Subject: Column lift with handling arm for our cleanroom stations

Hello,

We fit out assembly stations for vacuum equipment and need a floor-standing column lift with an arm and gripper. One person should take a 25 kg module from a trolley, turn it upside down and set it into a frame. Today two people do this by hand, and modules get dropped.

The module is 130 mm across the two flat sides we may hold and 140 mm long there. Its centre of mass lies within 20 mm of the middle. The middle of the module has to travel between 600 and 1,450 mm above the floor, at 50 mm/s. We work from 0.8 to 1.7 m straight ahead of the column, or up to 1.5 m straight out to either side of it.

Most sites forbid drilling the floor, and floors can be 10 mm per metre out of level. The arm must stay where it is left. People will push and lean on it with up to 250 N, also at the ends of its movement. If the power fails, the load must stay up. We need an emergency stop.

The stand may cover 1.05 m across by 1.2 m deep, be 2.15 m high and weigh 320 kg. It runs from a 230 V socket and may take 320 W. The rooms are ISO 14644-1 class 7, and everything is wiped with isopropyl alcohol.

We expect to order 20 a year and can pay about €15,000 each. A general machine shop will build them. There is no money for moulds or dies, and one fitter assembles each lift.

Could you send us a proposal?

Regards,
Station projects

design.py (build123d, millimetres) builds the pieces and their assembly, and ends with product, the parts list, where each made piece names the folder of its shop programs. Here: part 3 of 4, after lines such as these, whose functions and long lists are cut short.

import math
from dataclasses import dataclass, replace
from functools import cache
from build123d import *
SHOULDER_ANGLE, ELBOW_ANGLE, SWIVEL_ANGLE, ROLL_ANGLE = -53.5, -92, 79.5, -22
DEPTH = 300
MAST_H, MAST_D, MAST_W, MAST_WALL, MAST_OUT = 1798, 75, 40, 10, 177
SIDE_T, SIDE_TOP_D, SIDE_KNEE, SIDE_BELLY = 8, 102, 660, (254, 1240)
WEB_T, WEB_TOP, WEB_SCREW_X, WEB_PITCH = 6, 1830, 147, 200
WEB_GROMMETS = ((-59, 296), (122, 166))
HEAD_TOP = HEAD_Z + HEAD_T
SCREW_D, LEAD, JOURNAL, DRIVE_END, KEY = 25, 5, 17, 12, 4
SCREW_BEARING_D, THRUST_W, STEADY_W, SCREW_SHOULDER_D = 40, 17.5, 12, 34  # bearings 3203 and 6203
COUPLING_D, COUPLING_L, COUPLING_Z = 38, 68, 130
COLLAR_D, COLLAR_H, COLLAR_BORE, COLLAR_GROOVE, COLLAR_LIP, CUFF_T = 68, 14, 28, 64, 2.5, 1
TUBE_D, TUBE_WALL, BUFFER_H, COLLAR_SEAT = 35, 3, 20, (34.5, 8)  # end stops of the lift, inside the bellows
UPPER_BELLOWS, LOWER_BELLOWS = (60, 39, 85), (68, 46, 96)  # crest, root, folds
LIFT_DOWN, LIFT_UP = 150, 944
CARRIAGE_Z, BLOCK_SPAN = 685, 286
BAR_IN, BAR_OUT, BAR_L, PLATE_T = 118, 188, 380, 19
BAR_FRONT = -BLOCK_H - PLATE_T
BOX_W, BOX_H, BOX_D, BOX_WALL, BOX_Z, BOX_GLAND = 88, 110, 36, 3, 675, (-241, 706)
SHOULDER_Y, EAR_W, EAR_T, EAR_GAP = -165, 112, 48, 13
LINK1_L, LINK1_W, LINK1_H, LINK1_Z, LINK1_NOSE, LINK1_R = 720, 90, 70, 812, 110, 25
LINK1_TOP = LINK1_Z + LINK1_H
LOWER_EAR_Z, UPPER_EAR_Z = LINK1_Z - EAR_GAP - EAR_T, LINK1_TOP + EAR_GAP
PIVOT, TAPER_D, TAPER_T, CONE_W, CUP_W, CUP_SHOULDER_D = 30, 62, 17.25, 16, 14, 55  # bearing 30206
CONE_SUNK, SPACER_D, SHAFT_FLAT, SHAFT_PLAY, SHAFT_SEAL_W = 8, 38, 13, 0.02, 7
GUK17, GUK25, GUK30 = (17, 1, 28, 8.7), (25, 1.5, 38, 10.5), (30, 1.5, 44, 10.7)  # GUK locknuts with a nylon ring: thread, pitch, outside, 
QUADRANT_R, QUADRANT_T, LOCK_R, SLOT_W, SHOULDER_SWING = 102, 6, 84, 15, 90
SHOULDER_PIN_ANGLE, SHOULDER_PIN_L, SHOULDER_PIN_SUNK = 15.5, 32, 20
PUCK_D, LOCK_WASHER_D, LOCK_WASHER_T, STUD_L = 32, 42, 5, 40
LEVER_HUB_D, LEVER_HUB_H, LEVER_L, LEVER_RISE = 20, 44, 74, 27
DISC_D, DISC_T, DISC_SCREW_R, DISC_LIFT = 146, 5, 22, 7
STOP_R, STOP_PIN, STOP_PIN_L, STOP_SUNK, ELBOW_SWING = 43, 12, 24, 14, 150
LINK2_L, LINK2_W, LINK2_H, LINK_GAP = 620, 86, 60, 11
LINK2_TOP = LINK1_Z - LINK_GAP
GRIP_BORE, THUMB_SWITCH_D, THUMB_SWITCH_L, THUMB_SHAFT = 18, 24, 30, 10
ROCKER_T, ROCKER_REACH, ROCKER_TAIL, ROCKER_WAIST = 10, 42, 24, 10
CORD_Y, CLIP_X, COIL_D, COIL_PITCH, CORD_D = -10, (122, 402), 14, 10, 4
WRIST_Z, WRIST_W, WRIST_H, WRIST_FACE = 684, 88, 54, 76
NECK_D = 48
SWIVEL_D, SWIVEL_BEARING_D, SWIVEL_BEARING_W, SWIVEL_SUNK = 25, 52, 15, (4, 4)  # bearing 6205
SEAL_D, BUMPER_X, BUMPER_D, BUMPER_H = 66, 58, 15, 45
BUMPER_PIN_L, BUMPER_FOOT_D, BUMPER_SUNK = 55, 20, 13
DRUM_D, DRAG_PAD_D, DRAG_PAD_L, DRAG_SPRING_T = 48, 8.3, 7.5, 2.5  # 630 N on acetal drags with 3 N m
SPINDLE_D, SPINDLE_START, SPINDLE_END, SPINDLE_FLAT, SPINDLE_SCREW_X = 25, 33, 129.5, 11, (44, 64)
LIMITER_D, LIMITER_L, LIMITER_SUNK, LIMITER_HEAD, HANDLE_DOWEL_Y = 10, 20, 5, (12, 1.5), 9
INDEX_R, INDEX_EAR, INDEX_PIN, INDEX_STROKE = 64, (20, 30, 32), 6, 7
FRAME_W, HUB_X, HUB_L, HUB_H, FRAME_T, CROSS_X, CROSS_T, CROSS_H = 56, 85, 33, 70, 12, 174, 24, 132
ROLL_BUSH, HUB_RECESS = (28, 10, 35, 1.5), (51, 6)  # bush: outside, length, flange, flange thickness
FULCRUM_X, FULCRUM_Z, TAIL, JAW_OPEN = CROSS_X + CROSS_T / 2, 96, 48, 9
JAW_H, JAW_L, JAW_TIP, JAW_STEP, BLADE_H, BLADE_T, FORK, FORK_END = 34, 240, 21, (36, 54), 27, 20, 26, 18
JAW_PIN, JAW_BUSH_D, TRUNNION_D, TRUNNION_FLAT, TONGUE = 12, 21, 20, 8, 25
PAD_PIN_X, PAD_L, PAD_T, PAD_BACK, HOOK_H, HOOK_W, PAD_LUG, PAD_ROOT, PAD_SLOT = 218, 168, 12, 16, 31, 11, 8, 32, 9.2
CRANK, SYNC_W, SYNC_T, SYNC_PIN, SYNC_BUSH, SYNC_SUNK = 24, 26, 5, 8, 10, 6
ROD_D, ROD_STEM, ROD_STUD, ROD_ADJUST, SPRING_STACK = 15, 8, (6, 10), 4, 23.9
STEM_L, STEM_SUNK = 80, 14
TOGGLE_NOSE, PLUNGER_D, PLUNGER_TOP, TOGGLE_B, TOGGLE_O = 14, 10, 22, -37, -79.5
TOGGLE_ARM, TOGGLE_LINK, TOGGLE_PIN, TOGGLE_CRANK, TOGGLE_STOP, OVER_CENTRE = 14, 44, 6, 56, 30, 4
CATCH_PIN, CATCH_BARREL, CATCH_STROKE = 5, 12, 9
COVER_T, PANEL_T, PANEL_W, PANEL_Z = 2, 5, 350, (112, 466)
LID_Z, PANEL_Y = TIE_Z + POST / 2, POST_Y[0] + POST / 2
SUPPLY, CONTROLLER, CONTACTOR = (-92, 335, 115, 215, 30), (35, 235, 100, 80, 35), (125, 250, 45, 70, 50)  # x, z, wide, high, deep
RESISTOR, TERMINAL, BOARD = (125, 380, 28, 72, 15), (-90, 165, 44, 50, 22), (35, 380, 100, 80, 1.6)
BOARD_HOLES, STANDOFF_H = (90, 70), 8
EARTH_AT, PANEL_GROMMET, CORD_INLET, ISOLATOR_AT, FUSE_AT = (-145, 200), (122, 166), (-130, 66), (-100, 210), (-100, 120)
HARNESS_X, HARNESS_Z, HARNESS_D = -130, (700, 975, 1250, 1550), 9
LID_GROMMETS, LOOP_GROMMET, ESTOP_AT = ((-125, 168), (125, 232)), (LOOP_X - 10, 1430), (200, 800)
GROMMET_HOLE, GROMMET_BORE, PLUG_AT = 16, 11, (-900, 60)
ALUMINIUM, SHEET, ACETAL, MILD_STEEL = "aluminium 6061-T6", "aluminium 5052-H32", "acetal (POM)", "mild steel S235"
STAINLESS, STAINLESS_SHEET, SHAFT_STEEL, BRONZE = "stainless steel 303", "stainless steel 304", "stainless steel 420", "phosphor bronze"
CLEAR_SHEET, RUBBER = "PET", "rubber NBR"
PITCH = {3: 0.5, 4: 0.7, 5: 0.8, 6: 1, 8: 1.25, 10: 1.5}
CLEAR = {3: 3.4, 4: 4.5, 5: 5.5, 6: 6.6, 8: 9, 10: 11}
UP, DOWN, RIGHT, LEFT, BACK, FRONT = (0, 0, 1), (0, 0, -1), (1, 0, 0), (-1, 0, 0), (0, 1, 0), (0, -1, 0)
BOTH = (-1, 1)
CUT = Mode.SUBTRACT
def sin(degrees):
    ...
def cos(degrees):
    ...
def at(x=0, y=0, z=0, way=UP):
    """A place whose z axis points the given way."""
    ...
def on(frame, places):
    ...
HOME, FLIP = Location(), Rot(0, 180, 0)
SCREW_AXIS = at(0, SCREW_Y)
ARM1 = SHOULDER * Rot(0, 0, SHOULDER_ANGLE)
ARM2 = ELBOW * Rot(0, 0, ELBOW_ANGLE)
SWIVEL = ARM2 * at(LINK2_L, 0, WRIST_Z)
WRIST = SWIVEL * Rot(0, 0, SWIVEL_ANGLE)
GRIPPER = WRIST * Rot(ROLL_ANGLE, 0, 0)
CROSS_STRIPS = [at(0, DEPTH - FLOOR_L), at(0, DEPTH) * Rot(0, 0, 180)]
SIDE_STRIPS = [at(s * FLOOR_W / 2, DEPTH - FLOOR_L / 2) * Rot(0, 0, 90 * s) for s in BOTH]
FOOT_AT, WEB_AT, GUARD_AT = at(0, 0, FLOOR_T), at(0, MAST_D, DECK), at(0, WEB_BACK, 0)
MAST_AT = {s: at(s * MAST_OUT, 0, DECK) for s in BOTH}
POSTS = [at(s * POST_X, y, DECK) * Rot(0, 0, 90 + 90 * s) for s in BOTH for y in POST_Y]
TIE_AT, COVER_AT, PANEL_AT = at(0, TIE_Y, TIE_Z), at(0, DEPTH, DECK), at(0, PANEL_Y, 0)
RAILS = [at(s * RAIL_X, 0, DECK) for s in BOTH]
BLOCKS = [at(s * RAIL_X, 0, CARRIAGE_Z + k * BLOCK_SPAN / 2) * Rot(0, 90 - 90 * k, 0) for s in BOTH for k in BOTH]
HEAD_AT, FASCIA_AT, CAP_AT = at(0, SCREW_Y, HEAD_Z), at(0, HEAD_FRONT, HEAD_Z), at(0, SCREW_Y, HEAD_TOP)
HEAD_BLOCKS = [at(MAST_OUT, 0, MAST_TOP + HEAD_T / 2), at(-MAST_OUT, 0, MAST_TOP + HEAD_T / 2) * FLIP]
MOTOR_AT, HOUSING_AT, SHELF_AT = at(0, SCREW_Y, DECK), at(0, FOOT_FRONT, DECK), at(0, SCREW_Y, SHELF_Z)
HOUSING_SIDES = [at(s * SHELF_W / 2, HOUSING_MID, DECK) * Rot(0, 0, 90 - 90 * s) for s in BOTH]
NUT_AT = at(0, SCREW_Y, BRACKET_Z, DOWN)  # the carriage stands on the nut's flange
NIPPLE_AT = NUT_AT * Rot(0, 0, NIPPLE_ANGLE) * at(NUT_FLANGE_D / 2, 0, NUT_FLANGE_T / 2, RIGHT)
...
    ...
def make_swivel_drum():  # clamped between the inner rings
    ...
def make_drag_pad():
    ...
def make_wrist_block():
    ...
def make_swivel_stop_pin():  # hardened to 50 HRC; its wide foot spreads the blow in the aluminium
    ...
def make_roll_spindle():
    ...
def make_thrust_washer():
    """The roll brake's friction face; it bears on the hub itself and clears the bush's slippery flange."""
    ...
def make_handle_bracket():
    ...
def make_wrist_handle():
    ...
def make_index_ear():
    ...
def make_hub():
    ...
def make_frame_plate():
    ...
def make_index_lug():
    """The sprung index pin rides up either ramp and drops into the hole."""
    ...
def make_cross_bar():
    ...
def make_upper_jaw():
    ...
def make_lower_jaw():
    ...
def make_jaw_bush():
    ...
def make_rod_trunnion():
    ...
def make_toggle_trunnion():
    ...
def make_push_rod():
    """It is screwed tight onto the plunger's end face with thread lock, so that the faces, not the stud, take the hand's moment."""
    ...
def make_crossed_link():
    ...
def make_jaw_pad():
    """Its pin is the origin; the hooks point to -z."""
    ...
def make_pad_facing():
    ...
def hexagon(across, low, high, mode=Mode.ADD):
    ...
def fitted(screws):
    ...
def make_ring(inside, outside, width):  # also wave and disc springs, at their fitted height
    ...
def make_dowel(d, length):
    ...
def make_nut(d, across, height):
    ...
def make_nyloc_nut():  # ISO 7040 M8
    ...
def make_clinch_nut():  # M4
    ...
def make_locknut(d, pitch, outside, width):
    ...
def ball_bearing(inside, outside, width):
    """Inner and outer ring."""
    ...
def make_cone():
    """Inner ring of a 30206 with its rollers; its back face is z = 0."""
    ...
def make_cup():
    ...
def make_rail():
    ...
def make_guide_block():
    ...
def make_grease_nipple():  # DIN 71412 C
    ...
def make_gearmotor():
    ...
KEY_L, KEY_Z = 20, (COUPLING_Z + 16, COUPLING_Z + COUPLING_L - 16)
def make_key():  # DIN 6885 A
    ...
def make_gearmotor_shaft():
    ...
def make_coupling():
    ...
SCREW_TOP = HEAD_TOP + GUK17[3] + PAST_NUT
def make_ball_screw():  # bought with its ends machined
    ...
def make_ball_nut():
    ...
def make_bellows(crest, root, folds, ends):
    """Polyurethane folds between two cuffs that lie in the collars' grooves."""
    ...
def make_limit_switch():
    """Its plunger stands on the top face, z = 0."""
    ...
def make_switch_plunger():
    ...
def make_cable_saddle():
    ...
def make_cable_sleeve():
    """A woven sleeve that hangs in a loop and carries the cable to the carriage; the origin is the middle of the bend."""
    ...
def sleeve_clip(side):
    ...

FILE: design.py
def make_junction_box():
    with BuildPart() as part:
        with BuildSketch(Plane.XZ):
            RectangleRounded(BOX_W, BOX_H, 4)
        extrude(amount=BOX_WALL - BOX_D)
        with BuildSketch(facing_back(BOX_WALL)):
            Rectangle(BOX_W - 2 * BOX_WALL, BOX_H - 2 * BOX_WALL)
            with GridLocations(BOX_W - 12, BOX_H - 12, 2, 2):
                Rectangle(9, 9, mode=CUT)
        extrude(amount=-BOX_D, mode=CUT)
        block(-30, 10, BOX_WALL, 19, -25, -10)  # terminal strip
        tap(BOX_LID_SCREWS, BOX_AT, through=9)
        rod(10, -BOX_SCREWS.grip - 10, -BOX_SCREWS.grip, *on(BOX_AT.inverse(), BOX_SCREWS.places))  # bosses with threaded inserts
        tap(BOX_SCREWS, BOX_AT, through=10)
        bore(9, 0, BOX_W, at(0, PLATE_T / 2, CARRIAGE_Z - BOX_Z, RIGHT))
        bore(12, 0, BOX_WALL, BOX_AT.inverse() * at(BOX_GLAND[0], BAR_FRONT, BOX_GLAND[1], BACK))
    return part.part


def make_box_lid():
    with BuildPart() as part:
        with BuildSketch(facing_back(BOX_D)):
            RectangleRounded(BOX_W, BOX_H, 4)
        extrude(amount=BOX_WALL)
        clear(BOX_LID_SCREWS, BOX_AT)
    return part.part


def make_gland(d, across, height, passage):
    with BuildPart() as part:
        rod(d, -8, 6)
        hexagon(across, 0, 3.5)
        rod(across * 1.11, 5.5, height)
        lead_in(part, across * 1.11, height, size=2.4)
        bore(passage, -8, height)
    return part.part


def make_grommet(wall):
    with BuildPart() as part:
        rod(GROMMET_HOLE, 0, wall)
        rod(GROMMET_HOLE + 2, -1.5, 0)
        rod(GROMMET_HOLE + 2, wall, wall + 1.5)
        bore(GROMMET_BORE, -1.5, wall + 1.5)
    return part.part


def make_lock_lever():
    with BuildPart() as part:
        rod(10, -STUD_L, 0)
        rod(16, 0, 12)
        rod(LEVER_HUB_D, 12, LEVER_HUB_H)
        lead_in(part, LEVER_HUB_D, LEVER_HUB_H, size=3)
        lean = at(z=LEVER_HUB_H - 10) * Rot(0, -LEVER_RISE, 0)
        with BuildSketch(Plane(lean * Plane.XZ.location)) as blade:
            Polygon((0, -8), (LEVER_L - 18, -2), (LEVER_L - 16, -6), (LEVER_L, -6), (LEVER_L, 7), (0, 7), align=None)
            fillet(blade.vertices().group_by(Axis.X)[-1], 4)
        extrude(amount=6, both=True)
    return part.part


def make_coil():
    """The stretch of the coiled cord that the two clips hold open."""
    with BuildPart() as part:
        with BuildLine() as path:
            Helix(COIL_PITCH, CLIP_X[1] - CLIP_X[0] + COIL_PITCH, (COIL_D - CORD_D) / 2)
        with BuildSketch(Plane(path.line @ 0, z_dir=path.line % 0)):
            Circle(CORD_D / 2)
        sweep(is_frenet=True)
    return part.part


def make_p_clip(d):
    with BuildPart() as part:
        with BuildSketch(Plane.YZ):
            with Locations((0, d / 2 + 1)):
                Circle(d / 2 + 1)
            Rectangle(d / 2 + CLIP_REACH + 6, CLIP_FOOT, align=Align.MIN)
            with Locations((0, d / 2 + 1)):
                Circle(d / 2, mode=CUT)
        extrude(amount=5, both=True)
        bore(CLEAR[4], 0, CLIP_FOOT, at(0, d / 2 + CLIP_REACH))
    return part.part


def make_handle_plug():
    with BuildPart() as part:
        block(-9, 8, -9, 9, -13, 0)
        block(8, 18, -5, 5, -3, 0)
        clear(PLUG_SCREWS, HANDLE_PLUG_AT)
    return part.part


def make_thumb_switch():
    with BuildPart() as part:
        rod(THUMB_SWITCH_D - 0.05, -THUMB_SWITCH_L - 1, -1)
        bore(THUMB_SHAFT + 0.05, -16, 0)
    return part.part


def make_thumb_shaft():
    with BuildPart() as part:
        rod(THUMB_SHAFT - SHAFT_PLAY, -15.9, ROCKER_T - 2)
        tap(ROCKER_CENTRES, ROCKERS[0], through=6)
    return part.part


def make_swivel_seal():
    """A V-ring; its lip is pressed onto the wrist block."""
    grip = NECK_D / 2 - 0.6
    return turned((grip, 0.5), (SEAL_D / 2 - 2, -0.3), (SEAL_D / 2, -0.3), (SEAL_D / 2, 0.8), (NECK_D / 2 + 3, 2), (NECK_D / 2 + 3, 4), (grip, 4))


def make_bumper():
    with BuildPart() as part:
        rod(BUMPER_D, 0, BUMPER_H)
        fillet(part.edges().sort_by(Axis.Z)[-1], 5)
        seat(STOP_PIN - 0.4, BUMPER_PIN_L - BUMPER_SUNK, at(way=DOWN), 1)
    return part.part


def make_handle_sleeve():
    with BuildPart() as part:
        rod(LIMITER_D + 0.06, -LIMITER_L - LIMITER_SUNK, 0)
        rod(LIMITER_HEAD[0], -LIMITER_HEAD[1], 0)
        bore(CLEAR[6], -LIMITER_L - LIMITER_SUNK, 0)
        lead_in(part, LIMITER_D + 0.06, -LIMITER_L - LIMITER_SUNK, size=0.3)
    return part.part


def make_roll_bush():
    with BuildPart() as part:
        rod(ROLL_BUSH[0] + 0.05, -ROLL_BUSH[1], 0)
        rod(ROLL_BUSH[2], 0, ROLL_BUSH[3])
        bore(SPINDLE_D + 0.05, -ROLL_BUSH[1], ROLL_BUSH[3])
    return part.part


def make_index_plunger():
    with BuildPart() as part:
        rod(12, -INDEX_EAR[0], INDEX_STROKE)
        hexagon(14, -INDEX_EAR[0] - 6, -INDEX_EAR[0])
        bore(INDEX_PIN + 0.05, -INDEX_EAR[0] - 6, INDEX_STROKE)
    return part.part


def make_index_pin():
    knob = -INDEX_EAR[0] - 6 - INDEX_STROKE
    with BuildPart() as part:
        rod(INDEX_PIN, knob, INDEX_STROKE)
        rod(12, knob - 8, knob)
        rod(21, knob - 16, knob - 8)
        lead_in(part, 21, knob - 16, size=2)
        lead_in(part, INDEX_PIN, INDEX_STROKE, size=1.5)
    return part.part


def make_shoulder_screw():  # ISO 7379, 8 x 12
    with BuildPart() as part:
        rod(LINK_PINS.d, -LINK_PINS.length, 0)
        rod(SYNC_PIN - 0.02, -SYNC_SUNK, SYNC_T + 1)
        rod(13, SYNC_T + 1, SYNC_T + 6.5)
        hexagon(4, SYNC_T + 3.5, SYNC_T + 6.5, CUT)
    return part.part


def toggle_plate(end, width, y0, y1):
    """A round-ended strip from the origin to a point (x, z)."""
    with BuildSketch(facing_back(y1)) as strip:
        SlotCenterPoint((end[0] / 2, end[1] / 2), end, width)
    extrude(strip.sketch, y1 - y0, dir=FRONT)


def make_toggle_base():
    shut = TOGGLE_O + TOGGLE_ARM * cos(OVER_CENTRE) + math.sqrt(TOGGLE_LINK**2 - (TOGGLE_ARM * sin(OVER_CENTRE))**2)
    handle = at(z=shut) * Rot(0, -TOGGLE_CRANK - OVER_CENTRE, 0)
    stop, keeper = (handle * at(6 + TOGGLE_PIN / 2, 0, -TOGGLE_STOP)).position, (handle * at(0, 0, -TOGGLE_STOP)).position
    with BuildPart() as part:
        rod(TOGGLE_NOSE, -TRUNNION_FLAT, 10)
        hexagon(19, -TRUNNION_FLAT - 5, -TRUNNION_FLAT)
        block(-7, 7, 5.5, 9.5, TOGGLE_O, -TRUNNION_FLAT - 1)
        rod(14, 5.5, 9.5, at(0, 0, TOGGLE_O, BACK))
        rod(TOGGLE_PIN, 0.3, 5.5, at(0, 0, TOGGLE_O, BACK))
        block(0, stop.X, 5.5, 9.5, stop.Z - 6, stop.Z + 6)
        rod(12, 5.5, 9.5, at(stop.X, 0, stop.Z, BACK))
        rod(TOGGLE_PIN, -4, 5.5, at(stop.X, 0, stop.Z, BACK))  # the stop past centre
        rod(12, 5.5, 9.5, at(keeper.X, 0, keeper.Z, BACK))
        bore(CATCH_PIN + 0.6, 5, 10, at(keeper.X, 0, keeper.Z, BACK))  # takes the locking pin when the handle is shut
        bore(PLUNGER_D + 0.05, -TRUNNION_FLAT - 5, 10)
    return part.part


def make_toggle_plunger():
    with BuildPart() as part:
        rod(PLUNGER_D, TOGGLE_B - 5.5, PLUNGER_TOP)
        rod(12, 10, 13)
        block(-6, 6, -6, 0.2, TOGGLE_B - 5.5, TOGGLE_B + 7.5, CUT)
        rod(TOGGLE_PIN, -4, 1, at(0, 0, TOGGLE_B, BACK))
        bore(ROD_STUD[0], PLUNGER_TOP - 13, PLUNGER_TOP)
        bore(ROD_STUD[0] + 0.4, PLUNGER_TOP - 2, PLUNGER_TOP)  # room for the run-out of the stud's thread
    return part.part


def make_toggle_handle():
    """A bell crank: the grip lies along -z, and the short arm carries the link."""
    arm = (-TOGGLE_ARM * sin(TOGGLE_CRANK), -TOGGLE_ARM * cos(TOGGLE_CRANK))
    with BuildPart() as part:
        toggle_plate((0, -68), 12, -4, 0)
        toggle_plate(arm, 13, -4, 0)
        block(-4, 4, -4, 0, -105, -68)
        rod(10, 3, CATCH_BARREL, at(0, 0, -TOGGLE_STOP, FRONT))  # the locking pin's barrel
        bore(CATCH_PIN + 0.05, -1, CATCH_BARREL + 1, at(0, 0, -TOGGLE_STOP, FRONT))
        bore(TOGGLE_PIN + 0.05, -5, 5, at(way=BACK), at(arm[0], 0, arm[1], BACK))
    return part.part


def make_toggle_catch():
    """The locking pin, drawn pulled out; its tip points to +z."""
    knob = -CATCH_BARREL - CATCH_STROKE
    with BuildPart() as part:
        rod(CATCH_PIN, knob, -0.5)
        rod(12, knob - 7, knob)
        lead_in(part, CATCH_PIN, -0.5)
        lead_in(part, 12, knob - 7, size=1)
    return part.part


def make_toggle_grip():
    with BuildPart() as part:
        with BuildSketch(Plane.XZ):
            with BuildLine():
                Polyline((0, -124), (0, -67), (7, -67), (10, -114))
                RadiusArc((10, -114), (0, -124), 10)
            make_face()
        revolve(axis=Axis.Z)
        cut(make_toggle_handle(), [at(y=2)])
    return part.part


def make_toggle_link():
    with BuildPart() as part:
        toggle_plate((0, TOGGLE_LINK), 12, 0.3, 4.7)
        bore(TOGGLE_PIN + 0.05, 0, 5, at(way=BACK))
        rod(TOGGLE_PIN, -4, 1, at(0, 0, TOGGLE_LINK, BACK))
    return part.part


def make_supply():
    _, _, wide, high, deep = SUPPLY
    with BuildPart() as part:
        block(-wide / 2, wide / 2, -high / 2, high / 2, 0, deep)
        block(-wide / 2 + 8, wide / 2 - 8, high / 2 - 14, high / 2, 18, deep, CUT)  # terminal row
        bore(56, deep - 1, deep, at(0, -45))  # fan
        tap(SUPPLY_SCREWS, on_panel(SUPPLY), through=4)  # its maker lets screws go in 3
    return part.part


def make_flanged_unit(unit):
    _, _, wide, high, deep = unit
    with BuildPart() as part:
        block(-wide / 2, wide / 2, -high / 2, high / 2, 0, 3)
        block(-wide / 2, wide / 2, 11 - high / 2, high / 2 - 11, 0, deep)
        clear(UNIT_SCREWS, on_panel(unit))
    return part.part


def make_standoff():
    with BuildPart() as part:
        hexagon(5.5, 0, STANDOFF_H)
        rod(3, -5, 0)
        bore(3, 2, STANDOFF_H)
    return part.part


def make_earth_lug():
    with BuildPart() as part:
        rod(9, 0, 1)
        block(-2.5, 2.5, 0, 9, 0, 1)
        block(-2.5, 2.5, 8, 16, 0, 5)
        bore(4.3, 0, 1)
    return part.part


def make_isolator():
    with BuildPart() as part:
        block(-9.5, 9.5, -6.35, 6.35, -11, 0)
        block(-3.9, 3.9, -2.4, 2.4, -17.1, -11)
        block(-10.5, 10.5, -7.5, 7.5, 0, 2)
        block(-8.3, 8.3, -5, 5, 2, 5)
    return part.part


def make_fuse_holder():
    with BuildPart() as part:
        rod(12, -32, 0)
        rod(16, 0, 9)
    return part.part


def make_mains_plug():
    with BuildPart() as part:
        block(-45, -20, -13, 13, 0, 24)
        rod(13, -20, 0, at(0, 0, 7, RIGHT))
        rod(4, -62, -45, at(0, -6, 9, RIGHT), at(0, 6, 9, RIGHT), at(0, 0, 18, RIGHT))
    return part.part


def make_stop_station():
    with BuildPart() as part:
        with BuildSketch():
            RectangleRounded(68, 68, 6)
        extrude(amount=50)
        bore(16.1, 30, 50)
        tap(ESTOP_SCREWS, ESTOP, through=10)
    return part.part


def make_stop_button():
    with BuildPart() as part:
        rod(16, 34, 62)
        rod(40, 62, 76)
        fillet(part.edges().sort_by(Axis.Z)[-1], 8)
    return part.part


if __name__ == "__main__":
    inner_17, outer_17 = ball_bearing(JOURNAL, SCREW_BEARING_D, STEADY_W)
    thrust_inner, thrust_outer = ball_bearing(JOURNAL, SCREW_BEARING_D, THRUST_W)
    inner_25, outer_25 = ball_bearing(SWIVEL_D, SWIVEL_BEARING_D, SWIVEL_BEARING_W)
    steady_at, thrust_at = SHELF_AT * at(z=-STEADY_W - 1), CAP_AT * at(z=-THRUST_W)
    inlet_at, fuse_at = at(CORD_INLET[0], DEPTH, CORD_INLET[1], BACK), at(FUSE_AT[0], DEPTH, FUSE_AT[1], BACK)
    box_gland_at = at(BOX_GLAND[0], BAR_FRONT, BOX_GLAND[1], FRONT)

    def copies(piece, places):
        return [place * piece for place in places]

    assembly = Compound(children=[
        HOME * make_floor_plate(),  # Floor plate-1
        *copies(make_cross_strip(), CROSS_STRIPS),  # Cross strip
        *copies(make_side_strip(), SIDE_STRIPS),  # Side strip
        FOOT_AT * make_foot_plate(),  # Foot plate-1
        *copies(make_ring(10.5, 20, 2), on_each(FOOT_BOLTS.places, at(z=-2))),  # Foot washer
        *copies(make_dowel(8, 30), on_each(FOOT_DOWELS, at(z=-14))),  # Foot dowel
        MAST_AT[-1] * make_left_mast(),  # Left mast-1
        MAST_AT[1] * make_right_mast(),  # Right mast-1
        *copies(make_dowel(5, 20), on_each(MAST_DOWELS, at(z=-10))),  # Mast dowel
        *copies(make_dowel(5, 50), on_each(HEAD_DOWELS, at(z=-10))),  # Head dowel
        MAST_AT[-1] * make_left_side_plate(),  # Left side plate-1
        MAST_AT[1] * make_right_side_plate(),  # Right side plate-1
        WEB_AT * make_web(),  # Web-1
        GUARD_AT * make_window_guard(),  # Window guard-1
        *copies(make_ring(4.3, 9, GUARD_WASHER_T), on_each(GUARD_SCREWS.places, at(z=-GUARD_WASHER_T))),  # Guard washer
        *copies(make_post(), POSTS),  # Post
        TIE_AT * make_tie_bar(),  # Tie bar-1
        *copies(make_rail(), RAILS),  # Rail
        *copies(make_head_block(), HEAD_BLOCKS),  # Head block
        HEAD_AT * make_head_beam(),  # Head beam-1
        FASCIA_AT * make_fascia(),  # Fascia-1
        CAP_AT * make_bearing_retainer(),  # Bearing retainer-1
        CAP_AT * make_top_cap(),  # Top cap-1
        HOUSING_AT * make_housing_front(),  # Housing front-1
        SHELF_AT * make_bearing_shelf(),  # Bearing shelf-1
        *copies(make_housing_side(), HOUSING_SIDES),  # Housing side
        MOTOR_AT * make_gearmotor(),  # Gearmotor-1
        MOTOR_AT * make_gearmotor_shaft(),  # Gearmotor shaft-1
        *copies(make_key(), on(SCREW_AXIS, [at(z=z) for z in KEY_Z])),  # Key
        SCREW_AXIS * at(z=COUPLING_Z) * make_coupling(),  # Coupling-1
        SCREW_AXIS * make_ball_screw(),  # Ball screw-1
        NUT_AT * make_ball_nut(),  # Ball nut-1
        NIPPLE_AT * make_grease_nipple(),  # Grease nipple-1
        steady_at * inner_17,  # Steady bearing inner-1
        steady_at * outer_17,  # Steady bearing outer-1
        thrust_at * thrust_inner,  # Thrust bearing inner-1
        thrust_at * thrust_outer,  # Thrust bearing outer-1
        CAP_AT * make_locknut(*GUK17),  # Screw locknut-1
        *copies(make_bellows_collar(), COLLARS),  # Bellows collar
        *copies(make_stop_tube(), STOP_TUBES),  # Stop tube
        *copies(make_ring(COLLAR_BORE, TUBE_D, BUFFER_H), BUFFERS),  # Lift buffer
        SCREW_AXIS * at(z=LOWER_BELLOWS_Z[0]) * make_bellows(*LOWER_BELLOWS, LOWER_BELLOWS_Z),  # Lower bellows-1
        SCREW_AXIS * at(z=UPPER_BELLOWS_Z[0]) * make_bellows(*UPPER_BELLOWS, UPPER_BELLOWS_Z),  # Upper bellows-1
        *copies(make_ring(COLLAR_GROOVE + 2 * CUFF_T, COLLAR_GROOVE + 2 * CUFF_T + 1.6, 7), on_each(COLLARS, at(z=COLLAR_LIP + CUFF_T))),  # Bellows clip
        *copies(make_limit_switch(), SWITCHES),  # Limit switch
        *copies(make_switch_plunger(), SWITCHES),  # Switch plunger
        *copies(make_nut(3, 5.5, 2.4), on_each(TOP_SWITCH_SCREWS.places, at(z=-TOP_SWITCH_SCREWS.grip, way=DOWN))),  # Switch nut
        SWITCH_PLATE_AT * make_switch_plate(),  # Switch plate-1
        SADDLE_AT * make_cable_saddle(),  # Cable saddle-1
        LOOP_AT * make_cable_sleeve(),  # Cable sleeve-1
        LOOP_AT * sleeve_clip(-1),  # Upper sleeve clip-1
        LOOP_AT * sleeve_clip(1),  # Lower sleeve clip-1
        PANEL_AT * make_electrics_panel(),  # Electrics panel-1
        on_panel(SUPPLY) * make_supply(),  # Power supply-1
        on_panel(CONTROLLER) * make_flanged_unit(CONTROLLER),  # Motor controller-1
        on_panel(CONTACTOR) * make_flanged_unit(CONTACTOR),  # Stop contactor-1
        on_panel(RESISTOR) * make_flanged_unit(RESISTOR),  # Braking resistor-1
        on_panel(TERMINAL) * make_flanged_unit(TERMINAL),  # Mains terminal-1
        at(*PLUG_AT) * make_mains_plug(),  # Mains plug-1
        *copies(make_standoff(), STANDOFFS),  # Standoff
        BOARD_AT * make_interlock_board(),  # Interlock board-1
        *copies(make_earth_lug(), EARTH_LUGS),  # Earth lug
        EARTH_LUGS[2] * at(z=1) * make_nut(4, 7, 3.2),  # Earth nut-1
        COVER_AT * make_rear_cover(),  # Rear cover-1
        *copies(make_clinch_nut(), on_each(HATCH_SCREWS.places, at(z=-2 * COVER_T, way=DOWN))),  # Hatch nut
        COVER_AT * make_rear_hatch(),  # Rear hatch-1
        inlet_at * make_gland(16, 19, 25, 8),  # Mains gland-1
        inlet_at * at(z=-COVER_T - 5) * make_nut(16, 22, 5),  # Mains gland nut-1
        at(ISOLATOR_AT[0], DEPTH, ISOLATOR_AT[1], BACK) * make_isolator(),  # Isolator-1
        fuse_at * make_fuse_holder(),  # Fuse holder-1
        fuse_at * at(z=-COVER_T - 3) * make_nut(12, 15, 3),  # Fuse holder nut-1
        *copies(make_grommet(WEB_T), [at(x, MAST_D, z, BACK) for x, z in (*WEB_GROMMETS, LOOP_GROMMET)]),  # Web grommet
        at(PANEL_GROMMET[0], PANEL_Y, PANEL_GROMMET[1], BACK) * make_grommet(PANEL_T),  # Panel grommet-1
        *copies(make_grommet(COVER_T), [at(x, y, LID_Z) for x, y in LID_GROMMETS]),  # Lid grommet
        *copies(make_p_clip(HARNESS_D), HARNESS_CLIPS),  # Harness clip
        ESTOP * at(z=-SIDE_T, way=DOWN) * make_gland(12, 15, 22, 5),  # Stop gland-1
        ESTOP * make_stop_station(),  # Stop station-1
        ESTOP * make_stop_button(),  # Emergency stop button-1
        *copies(make_guide_block(), BLOCKS),  # Guide block
        *copies(make_side_bar(), BARS),  # Side bar
        FACE_AT * make_face_plate(),  # Face plate-1
        BRACKET_AT * make_nut_bracket(),  # Nut bracket-1
        *copies(make_upper_striker(), TOP_STRIKERS),  # Upper striker
        LOW_STRIKER * make_lower_striker(),  # Lower striker-1
        BOX_AT * make_junction_box(),  # Junction box-1
        BOX_AT * make_box_lid(),  # Junction box lid-1
        box_gland_at * make_gland(12, 15, 22, 5),  # Box gland-1
        UPPER_EAR_AT * make_upper_ear(),  # Upper ear-1
        LOWER_EAR_AT * make_lower_ear(),  # Lower ear-1
        *copies(make_dowel(8, 24), on_each(EAR_DOWELS, at(z=-12))),  # Ear dowel
        QUADRANT_AT * make_shoulder_quadrant(),  # Shoulder quadrant-1
        *copies(make_bearing_shield(), on_each([UPPER_EAR_AT, LOWER_EAR_AT], at(z=EAR_T))),  # Bearing shield
        *copies(make_cup(), SHOULDER_BEARINGS + ELBOW_BEARINGS),  # Taper bearing cup
        *copies(make_cone(), SHOULDER_BEARINGS + ELBOW_BEARINGS),  # Taper bearing cone
        ROOT * at(z=SHOULDER_SHAFT_Z[0]) * make_shoulder_shaft(),  # Shoulder shaft-1
        ARM1 * at(z=LINK1_Z, way=DOWN) * make_shoulder_spacer(),  # Shoulder spacer-1
        LOWER_EAR_AT * make_ring(SPACER_D - 0.6, CUP_SHOULDER_D + 0.2, SHAFT_SEAL_W),  # Shoulder seal-1
        *copies(make_locknut(*GUK30), [ARM1 * at(z=SHOULDER_SHAFT_Z[1]), ARM2 * at(z=ELBOW_NUT_Z, way=DOWN)]),  # Pivot locknut
        LINK1_AT * make_upper_link(),  # Upper link-1
        *copies(make_dowel(STOP_PIN, SHOULDER_PIN_L), on_each(SHOULDER_PINS, at(z=-SHOULDER_PIN_SUNK))),  # Shoulder stop pin
        ARM1 * at(LOCK_R, 0, LINK1_TOP) * make_lock_puck(),  # Lock puck-1
        ARM1 * at(LOCK_R, 0, UPPER_EAR_Z) * make_lock_washer(),  # Lock washer-1
        *copies(make_lock_lever(), LEVERS),  # Lock lever
        LOWER_SHOE_AT * make_lower_shoe(),  # Lower shoe-1
        UPPER_SHOE_AT * make_upper_shoe(),  # Upper shoe-1
        *copies(make_dowel(5, 32), on_each(SHOE_DOWELS, at(z=-10))),  # Shoe dowel
        *copies(make_p_clip(COIL_D), CLIPS),  # Cord clip
        CLIPS[0] * at(-COIL_PITCH / 2, 0, COIL_D / 2 + 1, RIGHT) * make_coil(),  # Coiled cord-1
        DISC_AT * make_elbow_shaft(),  # Elbow shaft-1
        DISC_AT * make_elbow_disc(),  # Elbow disc-1
        *copies(make_dowel(5, 12), on_each(DISC_DOWELS, at(z=DISC_T - 12))),  # Disc dowel
        DISC_AT * make_gland(12, 15, 22, 5),  # Elbow gland-1
        ARM2 * at(z=LINK2_TOP) * make_elbow_spacer(),  # Elbow spacer-1
        LINK2_AT * make_fore_link(),  # Fore link-1
        *copies(make_dowel(STOP_PIN, STOP_PIN_L), on_each(STOP_DOWELS, at(z=-STOP_SUNK))),  # Elbow stop pin
        LINK2_AT * make_duct_cover(),  # Duct cover-1
        HANDLE_PLUG_AT * make_handle_plug(),  # Handle plug-1
        *copies(make_handle_arm(), ARMS),  # Handle arm
        *copies(make_grip(), GRIPS),  # Grip
        *copies(make_thumb_switch(), ROCKERS),  # Thumb switch
        *copies(make_thumb_shaft(), ROCKERS),  # Thumb switch shaft
        *copies(make_thumb_rocker(), ROCKERS),  # Thumb rocker
        SWIVEL * make_wrist_shaft(),  # Wrist shaft-1
        SWIVEL * at(z=WRIST_H / 2) * make_swivel_seal(),  # Swivel seal-1
        *copies(inner_25, SWIVEL_BEARINGS),  # Swivel bearing inner
        *copies(outer_25, SWIVEL_BEARINGS),  # Swivel bearing outer
        SWIVEL_BEARINGS[1] * at(z=SWIVEL_BEARING_W) * make_swivel_drum(),  # Swivel drum-1
        DRAG_AT * make_drag_pad(),  # Drag pad-1
        DRAG_AT * at(z=DRAG_PAD_L) * make_ring(4.2, 8, DRAG_SPRING_T),  # Drag spring-1

        *copies(make_locknut(*GUK25), [SWIVEL_BEARINGS[1] * FLIP, SPINDLE_AT * at(z=ROLL_NUT_X)]),  # Wrist locknut
        WRIST * make_wrist_block(),  # Wrist block-1
        BUMPER_AT * make_swivel_stop_pin(),  # Swivel stop pin-1
        BUMPER_AT * make_bumper(),  # Swivel bumper-1
        *copies(make_dowel(6, 20), on_each(HANDLE_DOWELS, at(z=-10))),  # Handle dowel
        DROP_AT * make_handle_bracket(),  # Handle bracket-1
        HANDLE_AT * make_wrist_handle(),  # Wrist handle-1
        *copies(make_handle_sleeve(), HANDLE_SCREWS.places),  # Handle sleeve
        INDEX_EAR_AT * make_index_ear(),  # Index ear-1
        INDEX_AT * make_index_plunger(),  # Index plunger-1
        INDEX_AT * make_index_pin(),  # Index pin-1
        SPINDLE_AT * make_roll_spindle(),  # Roll spindle-1
        SPINDLE_AT * at(z=WRIST_FACE) * make_thrust_washer(),  # Thrust washer-1
        *copies(make_ring(SPINDLE_D + 0.1, ROLL_BUSH[2], ROLL_SHIM_T), ROLL_SHIMS),  # Roll shim
        SPINDLE_AT * at(z=ROLL_SPRING_X) * make_ring(SPINDLE_D + 0.4, ROLL_SPRING_D, ROLL_SPRING_T),  # Roll friction spring-1
        HUB_AT * make_hub(),  # Hub-1
        *copies(make_roll_bush(), ROLL_BUSHES),  # Roll bush
        *copies(make_dowel(6, 20), on_each(HUB_DOWELS, at(z=-10))),  # Hub dowel
        *copies(make_frame_plate(), FRAME_PLATES),  # Frame plate
        *copies(make_index_lug(), LUGS),  # Index lug
        CROSS_AT * make_cross_bar(),  # Cross bar-1
        *copies(make_dowel(JAW_PIN, 55), on_each(JAWS, at(0, -27.5, 0, BACK))),  # Fulcrum pin
        JAWS[0] * make_upper_jaw(),  # Upper jaw-1
        JAWS[1] * make_lower_jaw(),  # Lower jaw-1
        *copies(make_jaw_bush(), [jaw * at(x, s * FRAME_W / 2, 0, way) for jaw in JAWS for x in (0, -TAIL) for s, way in zip(BOTH, (BACK, FRONT))]),  # Jaw bush
        *copies(make_jaw_pad(), PADS),  # Jaw pad
        *copies(make_pad_facing(), on_each(PADS, at(z=-PAD_BACK - PAD_T))),  # Pad facing
        *copies(make_dowel(6, BLADE_T), on_each(PADS, at(0, -BLADE_T / 2, 0, BACK))),  # Pad pin
        *copies(make_ring(6.4, 12, (PAD_SLOT - PAD_LUG) / 2), [pad * at(0, s * PAD_SLOT / 2, 0, way) for pad in PADS for s, way in zip(BOTH, (BACK, FRONT))]),  # Pad washer
        SYNC_AT * make_crossed_link(),  # Crossed link-1
        *copies(make_ring(SYNC_PIN + 0.02, SYNC_BUSH, SYNC_T), on_each(SYNC_PINS, at(z=0.5))),  # Link bush
        *copies(make_shoulder_screw(), SYNC_PINS),  # Link pin, thread lock
        TOGGLE * at(way=BACK) * make_toggle_trunnion(),  # Toggle trunnion-1
        TOGGLE * at(0, 0, 2 * TAIL_Z, BACK) * make_rod_trunnion(),  # Rod trunnion-1
        TOGGLE * make_push_rod(),  # Push rod-1
        TOGGLE * at(z=ROD_SHOULDER - STEM_SUNK) * make_dowel(ROD_STEM, STEM_L),  # Rod stem, thread lock-1
        *copies(make_nut(ROD_STEM, 13, THIN_NUT), ROD_NUTS),  # Rod locknut
        TOGGLE * at(z=SPRING_SEAT - ROD_WASHER_T) * make_ring(8.4, 16, ROD_WASHER_T),  # Rod washer-1
        TOGGLE * at(z=SPRING_SEAT) * make_ring(ROD_STEM + 0.2, 16, SPRING_STACK),  # Disc spring stack-1
        TOGGLE * at(z=2 * TAIL_Z + TRUNNION_FLAT) * make_nyloc_nut(),  # Rod nut-1
        TOGGLE * make_toggle_base(),  # Toggle base-1
        TOGGLE * make_toggle_plunger(),  # Toggle plunger-1
        TOGGLE_HANDLE_AT * make_toggle_handle(),  # Toggle handle-1
        CATCH_AT * make_toggle_catch(),  # Toggle catch-1
        TOGGLE_HANDLE_AT * at(y=-2) * make_toggle_grip(),  # Toggle grip-1
        TOGGLE_LINK_AT * make_toggle_link(),  # Toggle link-1
        *fitted(FOOT_BOLTS),  # Foot bolt
        *fitted(MAST_FEET),  # Mast foot screw
        *fitted(POST_FEET),  # Post foot screw
        *fitted(MOTOR_SCREWS),  # Gearmotor screw
        *fitted(HOUSING_FEET),  # Housing foot screw
        *fitted(SIDE_SCREWS),  # Side screw
        *fitted(POST_SCREWS),  # Post screw
        *fitted(TIE_SCREWS),  # Tie screw
        *fitted(WEB_SCREWS),  # Web screw
        *fitted(GUARD_SCREWS),  # Guard screw
        *fitted(RAIL_SCREWS),  # Rail screw
        *fitted(SHELF_REAR),  # Shelf rear screw
        *fitted(SHELF_FRONT),  # Shelf front screw
        *fitted(HOUSING_SCREWS),  # Housing screw
        *fitted(COUPLING_SCREWS),  # Coupling screw, thread lock
        *fitted(COLLAR_SCREWS),  # Collar screw
        *fitted(NUT_COLLAR_SCREWS),  # Nut collar screw
        *fitted(NUT_SCREWS),  # Ball nut screw
        *fitted(HEAD_SCREWS),  # Head screw
        *fitted(RETAINER_SCREWS),  # Retainer screw
        *fitted(CAP_SCREWS),  # Cap screw
        *fitted(FASCIA_SCREWS),  # Fascia screw
        *fitted(TOP_SWITCH_SCREWS),  # Upper switch screw
        *fitted(SADDLE_SCREWS),  # Saddle screw
        *fitted(LOW_SWITCH_SCREWS),  # Lower switch screw
        *fitted(LOOP_TOP_SCREWS),  # Upper clip screw
        *fitted(LOOP_LOW_SCREWS),  # Lower clip screw
        *fitted(BLOCK_SCREWS),  # Block screw
        *fitted(FACE_SCREWS),  # Face screw
        *fitted(BRACKET_SCREWS),  # Bracket screw
        *fitted(STRIKER_SCREWS),  # Striker screw
        *fitted(EAR_BOLTS),  # Ear bolt
        *fitted(BOX_SCREWS),  # Box screw
        *fitted(BOX_LID_SCREWS),  # Box lid screw
        *fitted(QUADRANT_SCREWS),  # Quadrant screw
        *fitted(ROOT_SCREWS),  # Root screw, thread lock
        *fitted(CLIP_SCREWS),  # Clip screw
        *fitted(DISC_SCREWS),  # Disc screw
        *fitted(ELBOW_SCREWS),  # Elbow set screw, thread lock
        *fitted(DUCT_SCREWS),  # Duct screw
        *fitted(PLUG_SCREWS),  # Plug screw
        *fitted(ARM_SCREWS),  # Handle screw
        *fitted(THUMB_SCREWS),  # Thumb switch screw
        *fitted(ROCKER_SCREWS),  # Rocker screw
        *fitted(ROCKER_CENTRES),  # Rocker centre screw
        *fitted(SPIGOT_SCREWS),  # Neck screw
        *fitted(SPINDLE_SCREWS),  # Spindle screw, thread lock
        *fitted(DRAG_SCREWS),  # Drag screw, thread lock
        *fitted(HANDLE_SCREWS),  # Wrist handle screw
        *fitted(INDEX_SCREWS),  # Index ear screw
        *fitted(HUB_SCREWS),  # Hub screw
        *fitted(LUG_SCREWS),  # Lug screw
        *fitted(CROSS_SCREWS),  # Cross bar screw
        *fitted(PANEL_SCREWS),  # Panel screw
        *fitted(COVER_SCREWS),  # Cover screw
        *fitted(LID_SCREWS),  # Lid screw
        *fitted(SUPPLY_SCREWS),  # Supply screw
        *fitted(UNIT_SCREWS),  # Unit screw
        *fitted(BOARD_SCREWS),  # Board screw
        *fitted(EARTH_SCREWS),  # Earth screw
        *fitted(EARTH_STUDS),  # Cover earth screw
        *fitted(HATCH_SCREWS),  # Hatch screw
        *fitted(HARNESS_SCREWS),  # Harness screw
        *fitted(ESTOP_SCREWS),  # Stop button screw
    ])

    # ---------------------------------------------------------------- product
    SCREWS = [FOOT_BOLTS, MAST_FEET, POST_FEET, MOTOR_SCREWS, HOUSING_FEET, SIDE_SCREWS, POST_SCREWS, TIE_SCREWS, WEB_SCREWS, RAIL_SCREWS, SHELF_REAR, SHELF_FRONT,
              HOUSING_SCREWS, COUPLING_SCREWS, COLLAR_SCREWS, NUT_COLLAR_SCREWS, NUT_SCREWS, HEAD_SCREWS, RETAINER_SCREWS, CAP_SCREWS, FASCIA_SCREWS,
              TOP_SWITCH_SCREWS, SADDLE_SCREWS, LOW_SWITCH_SCREWS, LOOP_TOP_SCREWS, LOOP_LOW_SCREWS, BLOCK_SCREWS, FACE_SCREWS, BRACKET_SCREWS,
              STRIKER_SCREWS, EAR_BOLTS, BOX_SCREWS, BOX_LID_SCREWS, QUADRANT_SCREWS, ROOT_SCREWS, CLIP_SCREWS, DISC_SCREWS, ELBOW_SCREWS,
              DUCT_SCREWS, PLUG_SCREWS, ARM_SCREWS, THUMB_SCREWS, ROCKER_SCREWS, ROCKER_CENTRES, SPIGOT_SCREWS, SPINDLE_SCREWS, DRAG_SCREWS,
              HANDLE_SCREWS, INDEX_SCREWS, HUB_SCREWS, LUG_SCREWS, CROSS_SCREWS, PANEL_SCREWS, COVER_SCREWS, LID_SCREWS, SUPPLY_SCREWS, UNIT_SCREWS,
              BOARD_SCREWS, EARTH_SCREWS, EARTH_STUDS, HATCH_SCREWS, HARNESS_SCREWS, ESTOP_SCREWS, GUARD_SCREWS]

    def point(frame, x=0, y=0, z=0):
        return [round(v, 3) for v in (frame * at(x, y, z)).position]

    def way(frame, direction):
        return [round(v, 6) for v in (frame * at(*direction)).position - frame.position]

    def named(name, *numbers):
        return [f"{name}-{k}" for k in numbers]

    def every(name, count):
        return named(name, *range(1, count + 1))

    def one(*names):
        return [f"{name}-1" for name in names]

    def all_of(*sets):
        return [copy for screws in sets for copy in every(screws.name, len(screws.places))]

    def thread(d, pitch, start, end, male=False):
        return {"male": male, "d": d, "pitch": pitch, "from": list(start), "to": list(end)}

    def on_axis(d, pitch, start, end, male=False):
        return [thread(d, pitch, (0, 0, start), (0, 0, end), male)]

    def tapped(screws, origin, depth):
        return [thread(screws.d, PITCH[screws.d], point(place, z=-screws.grip), point(place, z=-screws.grip - depth)) for place in on(origin.inverse(), screws.places)]

    def made(name, material, finish, **more):
        return {name: {"folder": name.lower().replace(" ", "_"), "material": material, "finish": finish, **more}}

    def bought(name, what, finish, grams=None, material=None, **more):
        return {name: {"bought": what, "finish": finish, **({"grams": grams} if grams else {}), **({"material": material} if material else {}), **more}}

    BLACK = "black plastic"
    ANODISED = ["Foot plate", "Left mast", "Right mast", "Left side plate", "Right side plate", "Web", "Post", "Tie bar", "Head block", "Head beam", "Fascia",
                "Bearing retainer", "Housing front", "Bearing shelf", "Housing side", "Side bar", "Face plate", "Nut bracket", "Upper striker", "Lower striker",
                "Upper ear", "Lower ear", "Upper link", "Fore link", "Duct cover", "Handle arm", "Grip", "Thumb rocker", "Wrist block", "Handle bracket",
                "Index ear", "Hub", "Frame plate", "Cross bar", "Upper jaw", "Lower jaw", "Stop tube", "Cross strip", "Side strip"]
    MOTOR = "right-angle DC gear motor 24 V 250 W, 3000 rpm, gearbox 5:1, suppressed, with power-off brake 1 N m"
    BALL_SCREW = "rolled ball screw 25 x 5, ends machined, nut with safety spring"
    TAPER, TOGGLE_CLAMP = "taper roller bearing 30206, 30 x 62 x 17.25", "push-pull toggle clamp with sprung locking pin, M14 x 1.5 nose, stroke 15.5, 2000 N"
    LIMIT, THUMB = "plunger limit switch, normally closed, positive opening, stroke 12, 24 V 5 A", "spring-return rotary switch (on)-off-(on), 24 V 1 A"
    STOP, INDEX = "emergency stop switch in its box, latching, normally closed, 24 V 6 A", "index plunger M12 x 1.5, pin 6, with rest position"
    THRUST, BOX = "double-row angular contact ball bearing 3203, 17 x 40 x 17.5", "junction box 110 x 88 x 36 with terminal strip"

    pieces = {}
    for entry in [
        made("Floor plate", MILD_STEEL, "#aaa59d nickel"),
        *(made(name, ALUMINIUM, "aluminium") for name in ANODISED),
        *(made(name, ALUMINIUM, "black anodised") for name in ("Top cap", "Bellows collar", "Bearing shield", "Lower shoe", "Upper shoe", "Jaw pad")),
        *(made(name, SHEET, "aluminium") for name in ("Electrics panel", "Rear cover", "Rear hatch")),
        *(made(name, ACETAL, BLACK) for name in ("Switch plate", "Drag pad", "Thrust washer", "Jaw bush")),
        made("Pad facing", RUBBER, "black rubber"),
        made("Window guard", CLEAR_SHEET, "clear"),
        made("Wrist handle", ACETAL, "#eeece2 plastic"),
        *(made(name, STAINLESS_SHEET, "stainless steel") for name in ("Shoulder quadrant", "Elbow disc", "Crossed link")),
        *(made(name, STAINLESS, "stainless steel") for name in ("Shoulder spacer", "Elbow spacer", "Swivel drum", "Index lug", "Rod trunnion")),
        *(made(name, BRONZE, "nickel") for name in ("Lock puck", "Lock washer")),
        # The clamp's nose is turned until its handle points back, and set there with thread lock.
        made("Toggle trunnion", SHAFT_STEEL, "stainless steel", threads=[thread(TOGGLE_NOSE, 1.5, (0, -TRUNNION_FLAT, 0), (0, TRUNNION_FLAT, 0))]),
        made("Push rod", STAINLESS, "stainless steel", threads=on_axis(6, 1, PLUNGER_TOP - ROD_STUD[1], PLUNGER_TOP - 1.5, True)),
        made("Shoulder shaft", SHAFT_STEEL, "stainless steel"),
        made("Elbow shaft", SHAFT_STEEL, "stainless steel"),
        made("Wrist shaft", SHAFT_STEEL, "stainless steel"),
        made("Roll spindle", SHAFT_STEEL, "stainless steel"),
        made("Swivel stop pin", SHAFT_STEEL, "stainless steel"),
        made("Interlock board", "FR4", "green plastic"),
        *(bought(screws.name, f"{screws.head} M{screws.d}x{screws.length}", "stainless steel") for screws in SCREWS),
        *(bought(name, f"ISO7089 M{d}", "stainless steel") for name, d in (("Foot washer", 10), ("Rod washer", 8), ("Guard washer", 4))),
        *(bought(name, f"ISO2338 {size}", "stainless steel") for name, size in (("Foot dowel", "8x30"), ("Ear dowel", "8x24"), ("Shoe dowel", "5x32"),
                                                                                ("Fulcrum pin", "12x55"), ("Pad pin", "6x20"), ("Hub dowel", "6x20"), ("Handle dowel", "6x20"),
                                                                                ("Mast dowel", "5x20"), ("Head dowel", "5x50"), ("Disc dowel", "5x12"))),
        bought("Elbow stop pin", "hardened dowel ISO 8734 12 x 24", "stainless steel", 21, SHAFT_STEEL),
        bought("Shoulder stop pin", "hardened dowel ISO 8734 12 x 32", "stainless steel", 28, SHAFT_STEEL),
        bought("Shoulder seal", "radial shaft seal DIN 3760 A 38 x 55 x 7", "black rubber", 12, RUBBER),
        bought("Lift buffer", "polyurethane buffer ring 35 x 28 x 20, 90 Shore A", "black rubber", 8, "TPU"),
        bought("Grease nipple", "grease nipple DIN 71412 C, M6, 90 degrees", "zinc steel", 13, "free-cutting steel 11SMnPb30", threads=on_axis(6, 1, -5, 0, True)),
        bought("Pad washer", "wave spring washer 6.4 x 12, free height 1.1, 40 N at 0.6", "stainless steel", 0.3, "stainless spring steel 301"),
        bought("Link bush", "sintered bronze bush 8 x 10 x 5", "bronze", 1, "sintered bronze"),
        bought("Handle sleeve", "headed, knurled compression limiter for M6, 10 x 25", "stainless steel", 9.4, "stainless steel 304"),
        bought("Rod stem, thread lock", "stud DIN 976 M8 x 80", "stainless steel", 25, "stainless steel 304", threads=on_axis(ROD_STEM, PITCH[ROD_STEM], 0, STEM_L, True)),
        bought("Rod locknut", "ISO4035 M8", "stainless steel"),
        bought("Rod nut", "ISO7040 M8", "stainless steel"),
        bought("Switch nut", "ISO4032 M3", "stainless steel"),
        bought("Earth nut", "ISO4032 M4", "stainless steel"),
        bought("Hatch nut", "CLINCH M4", "zinc steel"),
        bought("Rail", "profile rail HGR20, size 20, 1798 long", "steel", 3970, "bearing steel 100Cr6"),
        bought("Guide block", "profile rail guide block HGH20CA, size 20, with grease nipple", "steel", 300, "bearing steel 100Cr6", threads=tapped(BLOCK_SCREWS.some(0, 4), BLOCKS[0], 6.5)),
        bought("Gearmotor", MOTOR, "black paint", 5200),
        bought("Gearmotor shaft", MOTOR, "steel", 88, "steel C45"),
        bought("Key", "parallel key DIN 6885 A 4 x 4 x 20", "steel", 2.4, "steel C45"),
        bought("Coupling", "jaw coupling 38 x 68, bores 12 with keyway, 17 N m", "aluminium", 190, ALUMINIUM, threads=tapped(COUPLING_SCREWS, SCREW_AXIS * at(z=COUPLING_Z), 12)),
        bought("Ball screw", BALL_SCREW, "steel", 5900, "hardened shaft steel", threads=on_axis(*GUK17[:2], HEAD_TOP - 2, SCREW_TOP, True)),
        bought("Ball nut", BALL_SCREW, "steel", 380, "case-hardening steel 16MnCr5",
               threads=[thread(6, 1, *(point(NUT_AT.inverse() * NIPPLE_AT, z=z) for z in (0, -7)))]),
        *(bought(f"Steady bearing {half}", "BEARING 6203", "steel") for half in ("inner", "outer")),
        *(bought(f"Swivel bearing {half}", "BEARING 6205", "steel") for half in ("inner", "outer")),
        bought("Thrust bearing inner", THRUST, "steel", 30, "bearing steel 100Cr6"),
        bought("Thrust bearing outer", THRUST, "steel", 66, "bearing steel 100Cr6"),
        bought("Taper bearing cone", TAPER, "steel", 145, "bearing steel 100Cr6"),
        bought("Taper bearing cup", TAPER, "steel", 85, "bearing steel 100Cr6"),
        *(bought(name, f"self-locking shaft locknut GUK M{size[0]} x {size[1]}, with nylon ring", "stainless steel", grams, "stainless steel 304", threads=on_axis(*size[:2], 0, size[3]))
          for name, size, grams in (("Screw locknut", GUK17, 21), ("Wrist locknut", GUK25, 44), ("Pivot locknut", GUK30, 58))),
        bought("Lower bellows", "bellows of polyurethane-coated fabric 68 x 46, cuffs 68", "black rubber", 200, "fabric"),
        bought("Upper bellows", "bellows of polyurethane-coated fabric 60 x 39, cuffs 68", "black rubber", 180, "fabric"),
        bought("Bellows clip", "ear clip 66 x 7", "blackened steel", 9, "stainless steel 304", flexible=True),
        bought("Limit switch", LIMIT, BLACK, 25),
        bought("Switch plunger", LIMIT, "brass", 9),
        bought("Cable saddle", "cable tie saddle with two M3 inserts", BLACK, 3, threads=tapped(SADDLE_SCREWS, SADDLE_AT, 6)),
        bought("Cable sleeve", "woven polyester cable sleeve (tubular webbing) 30 x 14", "black fabric", 70, "fabric"),
        bought("Upper sleeve clip", "flat cable clip 30 x 14 with two M4 inserts", BLACK, 7, "PA6", threads=tapped(LOOP_TOP_SCREWS, LOOP_AT, 5)),
        bought("Lower sleeve clip", "flat cable clip 30 x 14 with a foot", BLACK, 9, "PA6"),
        bought("Power supply", "enclosed power supply 230 V to 24 V 13.4 A 320 W with fan", "zinc steel", 900, threads=tapped(SUPPLY_SCREWS, on_panel(SUPPLY), 4)),
        bought("Motor controller", "reversing DC motor controller 24 V 15 A, soft start, current limit and trip for each direction, latching brake-release contact, braking chopper", "blue paint", 280),
        bought("Stop contactor", "DC contactor, 2 poles, 24 V 30 A, coil 24 V 2 W", "grey plastic", 190),
        bought("Braking resistor", "braking resistor 10 ohm 50 W, aluminium housed", "brass", 40),
        bought("Mains terminal", "covered terminal block, 3 poles, 250 V 16 A", "grey plastic", 30),
        bought("Mains plug", "mains plug 250 V 10 A, earthed", BLACK, 45),
        bought("Standoff", "hexagon spacer M3 x 8, male and female", "brass", 2, "brass C360", threads=on_axis(3, 0.5, 2, STANDOFF_H) + on_axis(3, 0.5, -5, 0, True)),
        bought("Earth lug", "serrated earth ring terminal M4", "brass", 1, "copper"),
        bought("Mains gland", "GLAND M16", BLACK),
        bought("Box gland", "GLAND M12", BLACK),
        bought("Elbow gland", "GLAND M12", BLACK),
        bought("Stop gland", "GLAND M12", BLACK),
        bought("Mains gland nut", "gland locknut M16 x 1.5", BLACK, 2, "PA6", threads=on_axis(16, 1.5, 0, 5)),
        bought("Isolator", "SWITCH rocker", BLACK),
        bought("Fuse holder", "panel fuse holder with fuse 5 x 20, 250 V T4 A", BLACK, 8, threads=on_axis(12, 1, -10, 0, True)),
        bought("Fuse holder nut", "panel nut M12 x 1", BLACK, 1, "PA6", threads=on_axis(12, 1, 0, 3)),
        *(bought(f"{wall} grommet", f"rubber grommet 16 x 11, for {t} mm", "black rubber", 2, "rubber EPDM") for wall, t in (("Web", WEB_T), ("Panel", PANEL_T), ("Lid", COVER_T))),
        bought("Stop station", STOP, "yellow plastic", 130, threads=tapped(ESTOP_SCREWS, ESTOP, 10)),
        bought("Emergency stop button", STOP, "red plastic", 25),
        bought("Junction box", BOX, BLACK, 110, "ABS", threads=tapped(BOX_LID_SCREWS, BOX_AT, 9) + tapped(BOX_SCREWS, BOX_AT, 10) + [
            thread(12, 1.5, (BOX_GLAND[0] - BOX_AT.position.X, 0, BOX_GLAND[1] - BOX_Z), (BOX_GLAND[0] - BOX_AT.position.X, BOX_WALL, BOX_GLAND[1] - BOX_Z))]),
        bought("Junction box lid", "lid of the junction box 110 x 88", BLACK, 30, "ABS"),
        bought("Lock lever", "adjustable hand lever 80, stud M10 x 40", "black paint", 150, "zinc", threads=on_axis(10, 1.5, -STUD_L, 0, True)),
        bought("Cord clip", "P-clip 14", BLACK, 2, "PA6", flexible=True),
        bought("Harness clip", "P-clip 9", BLACK, 1, "PA6", flexible=True),
        bought("Coiled cord", "coiled cord 4 x 0.14 mm2, coil 14", "black rubber", 20, "TPU"),
        bought("Handle plug", "Y splitter socket, 3 poles, keyed, 24 V 2 A", BLACK, 5),
        bought("Thumb switch", THUMB, BLACK, 22),
        bought("Thumb switch shaft", THUMB, "stainless steel", 14, threads=tapped(ROCKER_CENTRES.some(0, 1), ROCKERS[0], 6)),
        bought("Swivel seal", "V-ring seal 48 x 66", "black rubber", 4, "rubber NBR"),
        bought("Swivel bumper", "polyurethane end cap 12 x 45", "black rubber", 4, "TPU"),
        bought("Drag spring", "disc springs DIN 2093 8 x 4.2 x 0.4, two sets of three, free height 2.8, 630 N at 2.5", "stainless steel", 0.7, "stainless spring steel 301"),
        bought("Index plunger", INDEX, "stainless steel", 22, "stainless steel 303", threads=on_axis(12, 1.5, -INDEX_EAR[0], INDEX_STROKE, True)),
        bought("Index pin", INDEX, BLACK, 14, "stainless steel 303"),
        bought("Roll friction spring", "disc springs DIN 2093 50 x 25.4 x 1.25, two in series, free height 5.7, 1400 N at 3.3", "stainless steel", 29, "stainless spring steel 301"),
        bought("Roll shim", "shim ring DIN 988 25 x 35 x 0.5", "stainless steel", 1.8, "stainless spring steel 301"),
        bought("Roll bush", "PTFE-lined flanged bush ISO 3547 25 x 28 x 11.5", "bronze", 14, BRONZE),
        bought("Link pin, thread lock", "shoulder screw ISO 7379 8 x 12, M6", "stainless steel", 12, "stainless steel 304", threads=on_axis(6, 1, -LINK_PINS.length, -SYNC_SUNK, True)),
        bought("Disc spring stack", "disc springs DIN 2093 16 x 8.2 x 0.9, eight nested sets of three in series, free height 24.4, 2000 N at 22.9", "stainless steel", 25, "stainless spring steel 301"),
        bought("Toggle base", TOGGLE_CLAMP, "stainless steel", 66, "stainless steel 304", threads=on_axis(TOGGLE_NOSE, 1.5, -TRUNNION_FLAT, 10, True)),
        bought("Toggle plunger", TOGGLE_CLAMP, "stainless steel", 35, "stainless steel 304", threads=on_axis(6, 1, PLUNGER_TOP - 13, PLUNGER_TOP - 2)),
        bought("Toggle handle", TOGGLE_CLAMP, "stainless steel", 45, "stainless steel 304"),
        bought("Toggle catch", TOGGLE_CLAMP, "stainless steel", 9.5, "stainless steel 304"),
        bought("Toggle link", TOGGLE_CLAMP, "stainless steel", 22, "stainless steel 304"),
        bought("Toggle grip", TOGGLE_CLAMP, "#d0201a plastic", 14, "PVC"),
    ]:
        pieces.update(entry)

    bodies = {
        "column": one("Floor plate"),
        "screw": one("Ball screw", "Gearmotor shaft", "Coupling", "Steady bearing inner", "Thrust bearing inner", "Screw locknut") + every("Key", 2) + all_of(COUPLING_SCREWS),
        "carriage": one("Face plate", "Nut bracket", "Ball nut", "Lower striker", "Junction box", "Junction box lid", "Box gland", "Upper ear", "Lower ear", "Shoulder quadrant",
                        "Lower sleeve clip", "Grease nipple", "Shoulder seal")
        + every("Lift buffer", 2) + every("Guide block", 4) + every("Side bar", 2) + every("Upper striker", 2) + every("Ear dowel", 4) + every("Bearing shield", 2) + every("Taper bearing cup", 2)
        + named("Bellows collar", 2, 3) + named("Bellows clip", 2, 3) + named("Collar screw", 3, 4)
        + all_of(NUT_SCREWS, NUT_COLLAR_SCREWS, LOOP_LOW_SCREWS, BLOCK_SCREWS, FACE_SCREWS, BRACKET_SCREWS, STRIKER_SCREWS, EAR_BOLTS, BOX_SCREWS, BOX_LID_SCREWS, QUADRANT_SCREWS),
        "upper link": one("Upper link", "Shoulder shaft", "Shoulder spacer", "Pivot locknut", "Lock puck", "Lock washer", "Lower shoe", "Upper shoe", "Coiled cord")
        + every("Taper bearing cone", 2) + named("Taper bearing cup", 3, 4) + named("Elbow stop pin", 2, 3) + every("Shoulder stop pin", 2) + every("Cord clip", 2)
        + every("Shoe dowel", 2) + all_of(ROOT_SCREWS, CLIP_SCREWS),
        "shoulder lever": named("Lock lever", 1),
        "elbow lever": named("Lock lever", 2),
        "fore link": one("Fore link", "Elbow shaft", "Elbow disc", "Elbow gland", "Elbow spacer", "Elbow stop pin", "Duct cover", "Handle plug", "Wrist shaft", "Swivel seal",
                         "Swivel drum", "Wrist locknut") + named("Taper bearing cone", 3, 4) + named("Pivot locknut", 2) + every("Handle arm", 2) + every("Grip", 2)
        + every("Disc dowel", 2) + every("Thumb switch", 2) + every("Swivel bearing inner", 2) + all_of(DISC_SCREWS, ELBOW_SCREWS, DUCT_SCREWS, PLUG_SCREWS, ARM_SCREWS, THUMB_SCREWS, SPIGOT_SCREWS),
        **{f"rocker {k}": [f"{name}-{k}" for name in ("Thumb rocker", "Thumb switch shaft", "Rocker centre screw")] + named("Rocker screw", 3 * k - 2, 3 * k - 1, 3 * k) for k in (1, 2)},

        "wrist": one("Wrist block", "Swivel stop pin", "Swivel bumper", "Drag pad", "Drag spring", "Handle bracket", "Wrist handle", "Index ear", "Index plunger",
                     "Roll spindle", "Thrust washer", "Roll friction spring") + every("Roll shim", 2)
        + named("Wrist locknut", 2) + every("Swivel bearing outer", 2) + every("Handle sleeve", 2) + every("Handle dowel", 2) + all_of(SPINDLE_SCREWS, DRAG_SCREWS, HANDLE_SCREWS, INDEX_SCREWS),
        "index pin": one("Index pin"),
        "gripper": one("Hub", "Cross bar") + every("Roll bush", 2) + every("Hub dowel", 4) + every("Frame plate", 2) + every("Index lug", 2) + every("Fulcrum pin", 2)
        + all_of(HUB_SCREWS, LUG_SCREWS, CROSS_SCREWS),
        "upper jaw": one("Upper jaw", "Pad pin", "Link pin, thread lock") + named("Pad washer", 1, 2) + named("Jaw bush", 1, 2, 3, 4),
        "lower jaw": one("Lower jaw") + ["Pad pin-2", "Link pin, thread lock-2"] + named("Pad washer", 3, 4) + named("Jaw bush", 5, 6, 7, 8),
        "upper pad": one("Jaw pad", "Pad facing"),
        "lower pad": ["Jaw pad-2", "Pad facing-2"],
        "crossed link": one("Crossed link") + every("Link bush", 2),
        "toggle base": one("Toggle base", "Toggle trunnion"),
        "rod": one("Toggle plunger", "Push rod", "Rod stem, thread lock", "Rod washer", "Disc spring stack", "Rod trunnion", "Rod nut") + every("Rod locknut", 2),
        "toggle handle": one("Toggle handle", "Toggle grip"),
        "toggle catch": one("Toggle catch"),
        "toggle link": one("Toggle link"),
        **{f"plunger {k}": named("Switch plunger", k) for k in range(1, 5)},
        "stop button": one("Emergency stop button"),
    }

    def joint(name, kind, parent, child, frame, direction, **more):
        return {"name": name, "type": kind, "on": parent, "moves": child, "at": point(frame), "axis": way(frame, direction), **more}

    def about(middle, swing):
        return [round(-middle - swing, 2), round(-middle + swing, 2)]

    SWIVEL_SWING = 180 - math.degrees(math.asin((LINK2_W + BUMPER_D) / 2 / BUMPER_X))
    shoulder_range, elbow_range, swivel_range = about(SHOULDER_ANGLE + 90, SHOULDER_SWING), about(ELBOW_ANGLE, ELBOW_SWING), about(SWIVEL_ANGLE, SWIVEL_SWING)
    TOGGLE_SHUT, LEVER_FREE, PAD_RANGE = round(TOGGLE_OPEN + OVER_CENTRE, 2), 60, (-2.7, 28.5)
    across = way(GRIPPER, BACK)
    joints = [
        joint("lift", "slide", "column", "carriage", BRACKET_AT, UP, range=[-LIFT_DOWN, LIFT_UP]),
        joint("screw", "hinge", "column", "screw", SHELF_AT, UP),
        joint("shoulder", "hinge", "carriage", "upper link", LINK1_AT, UP, range=shoulder_range, after={"shoulder lock": LEVER_FREE}, holds_by=["Lock washer-1", "Shoulder quadrant-1"]),
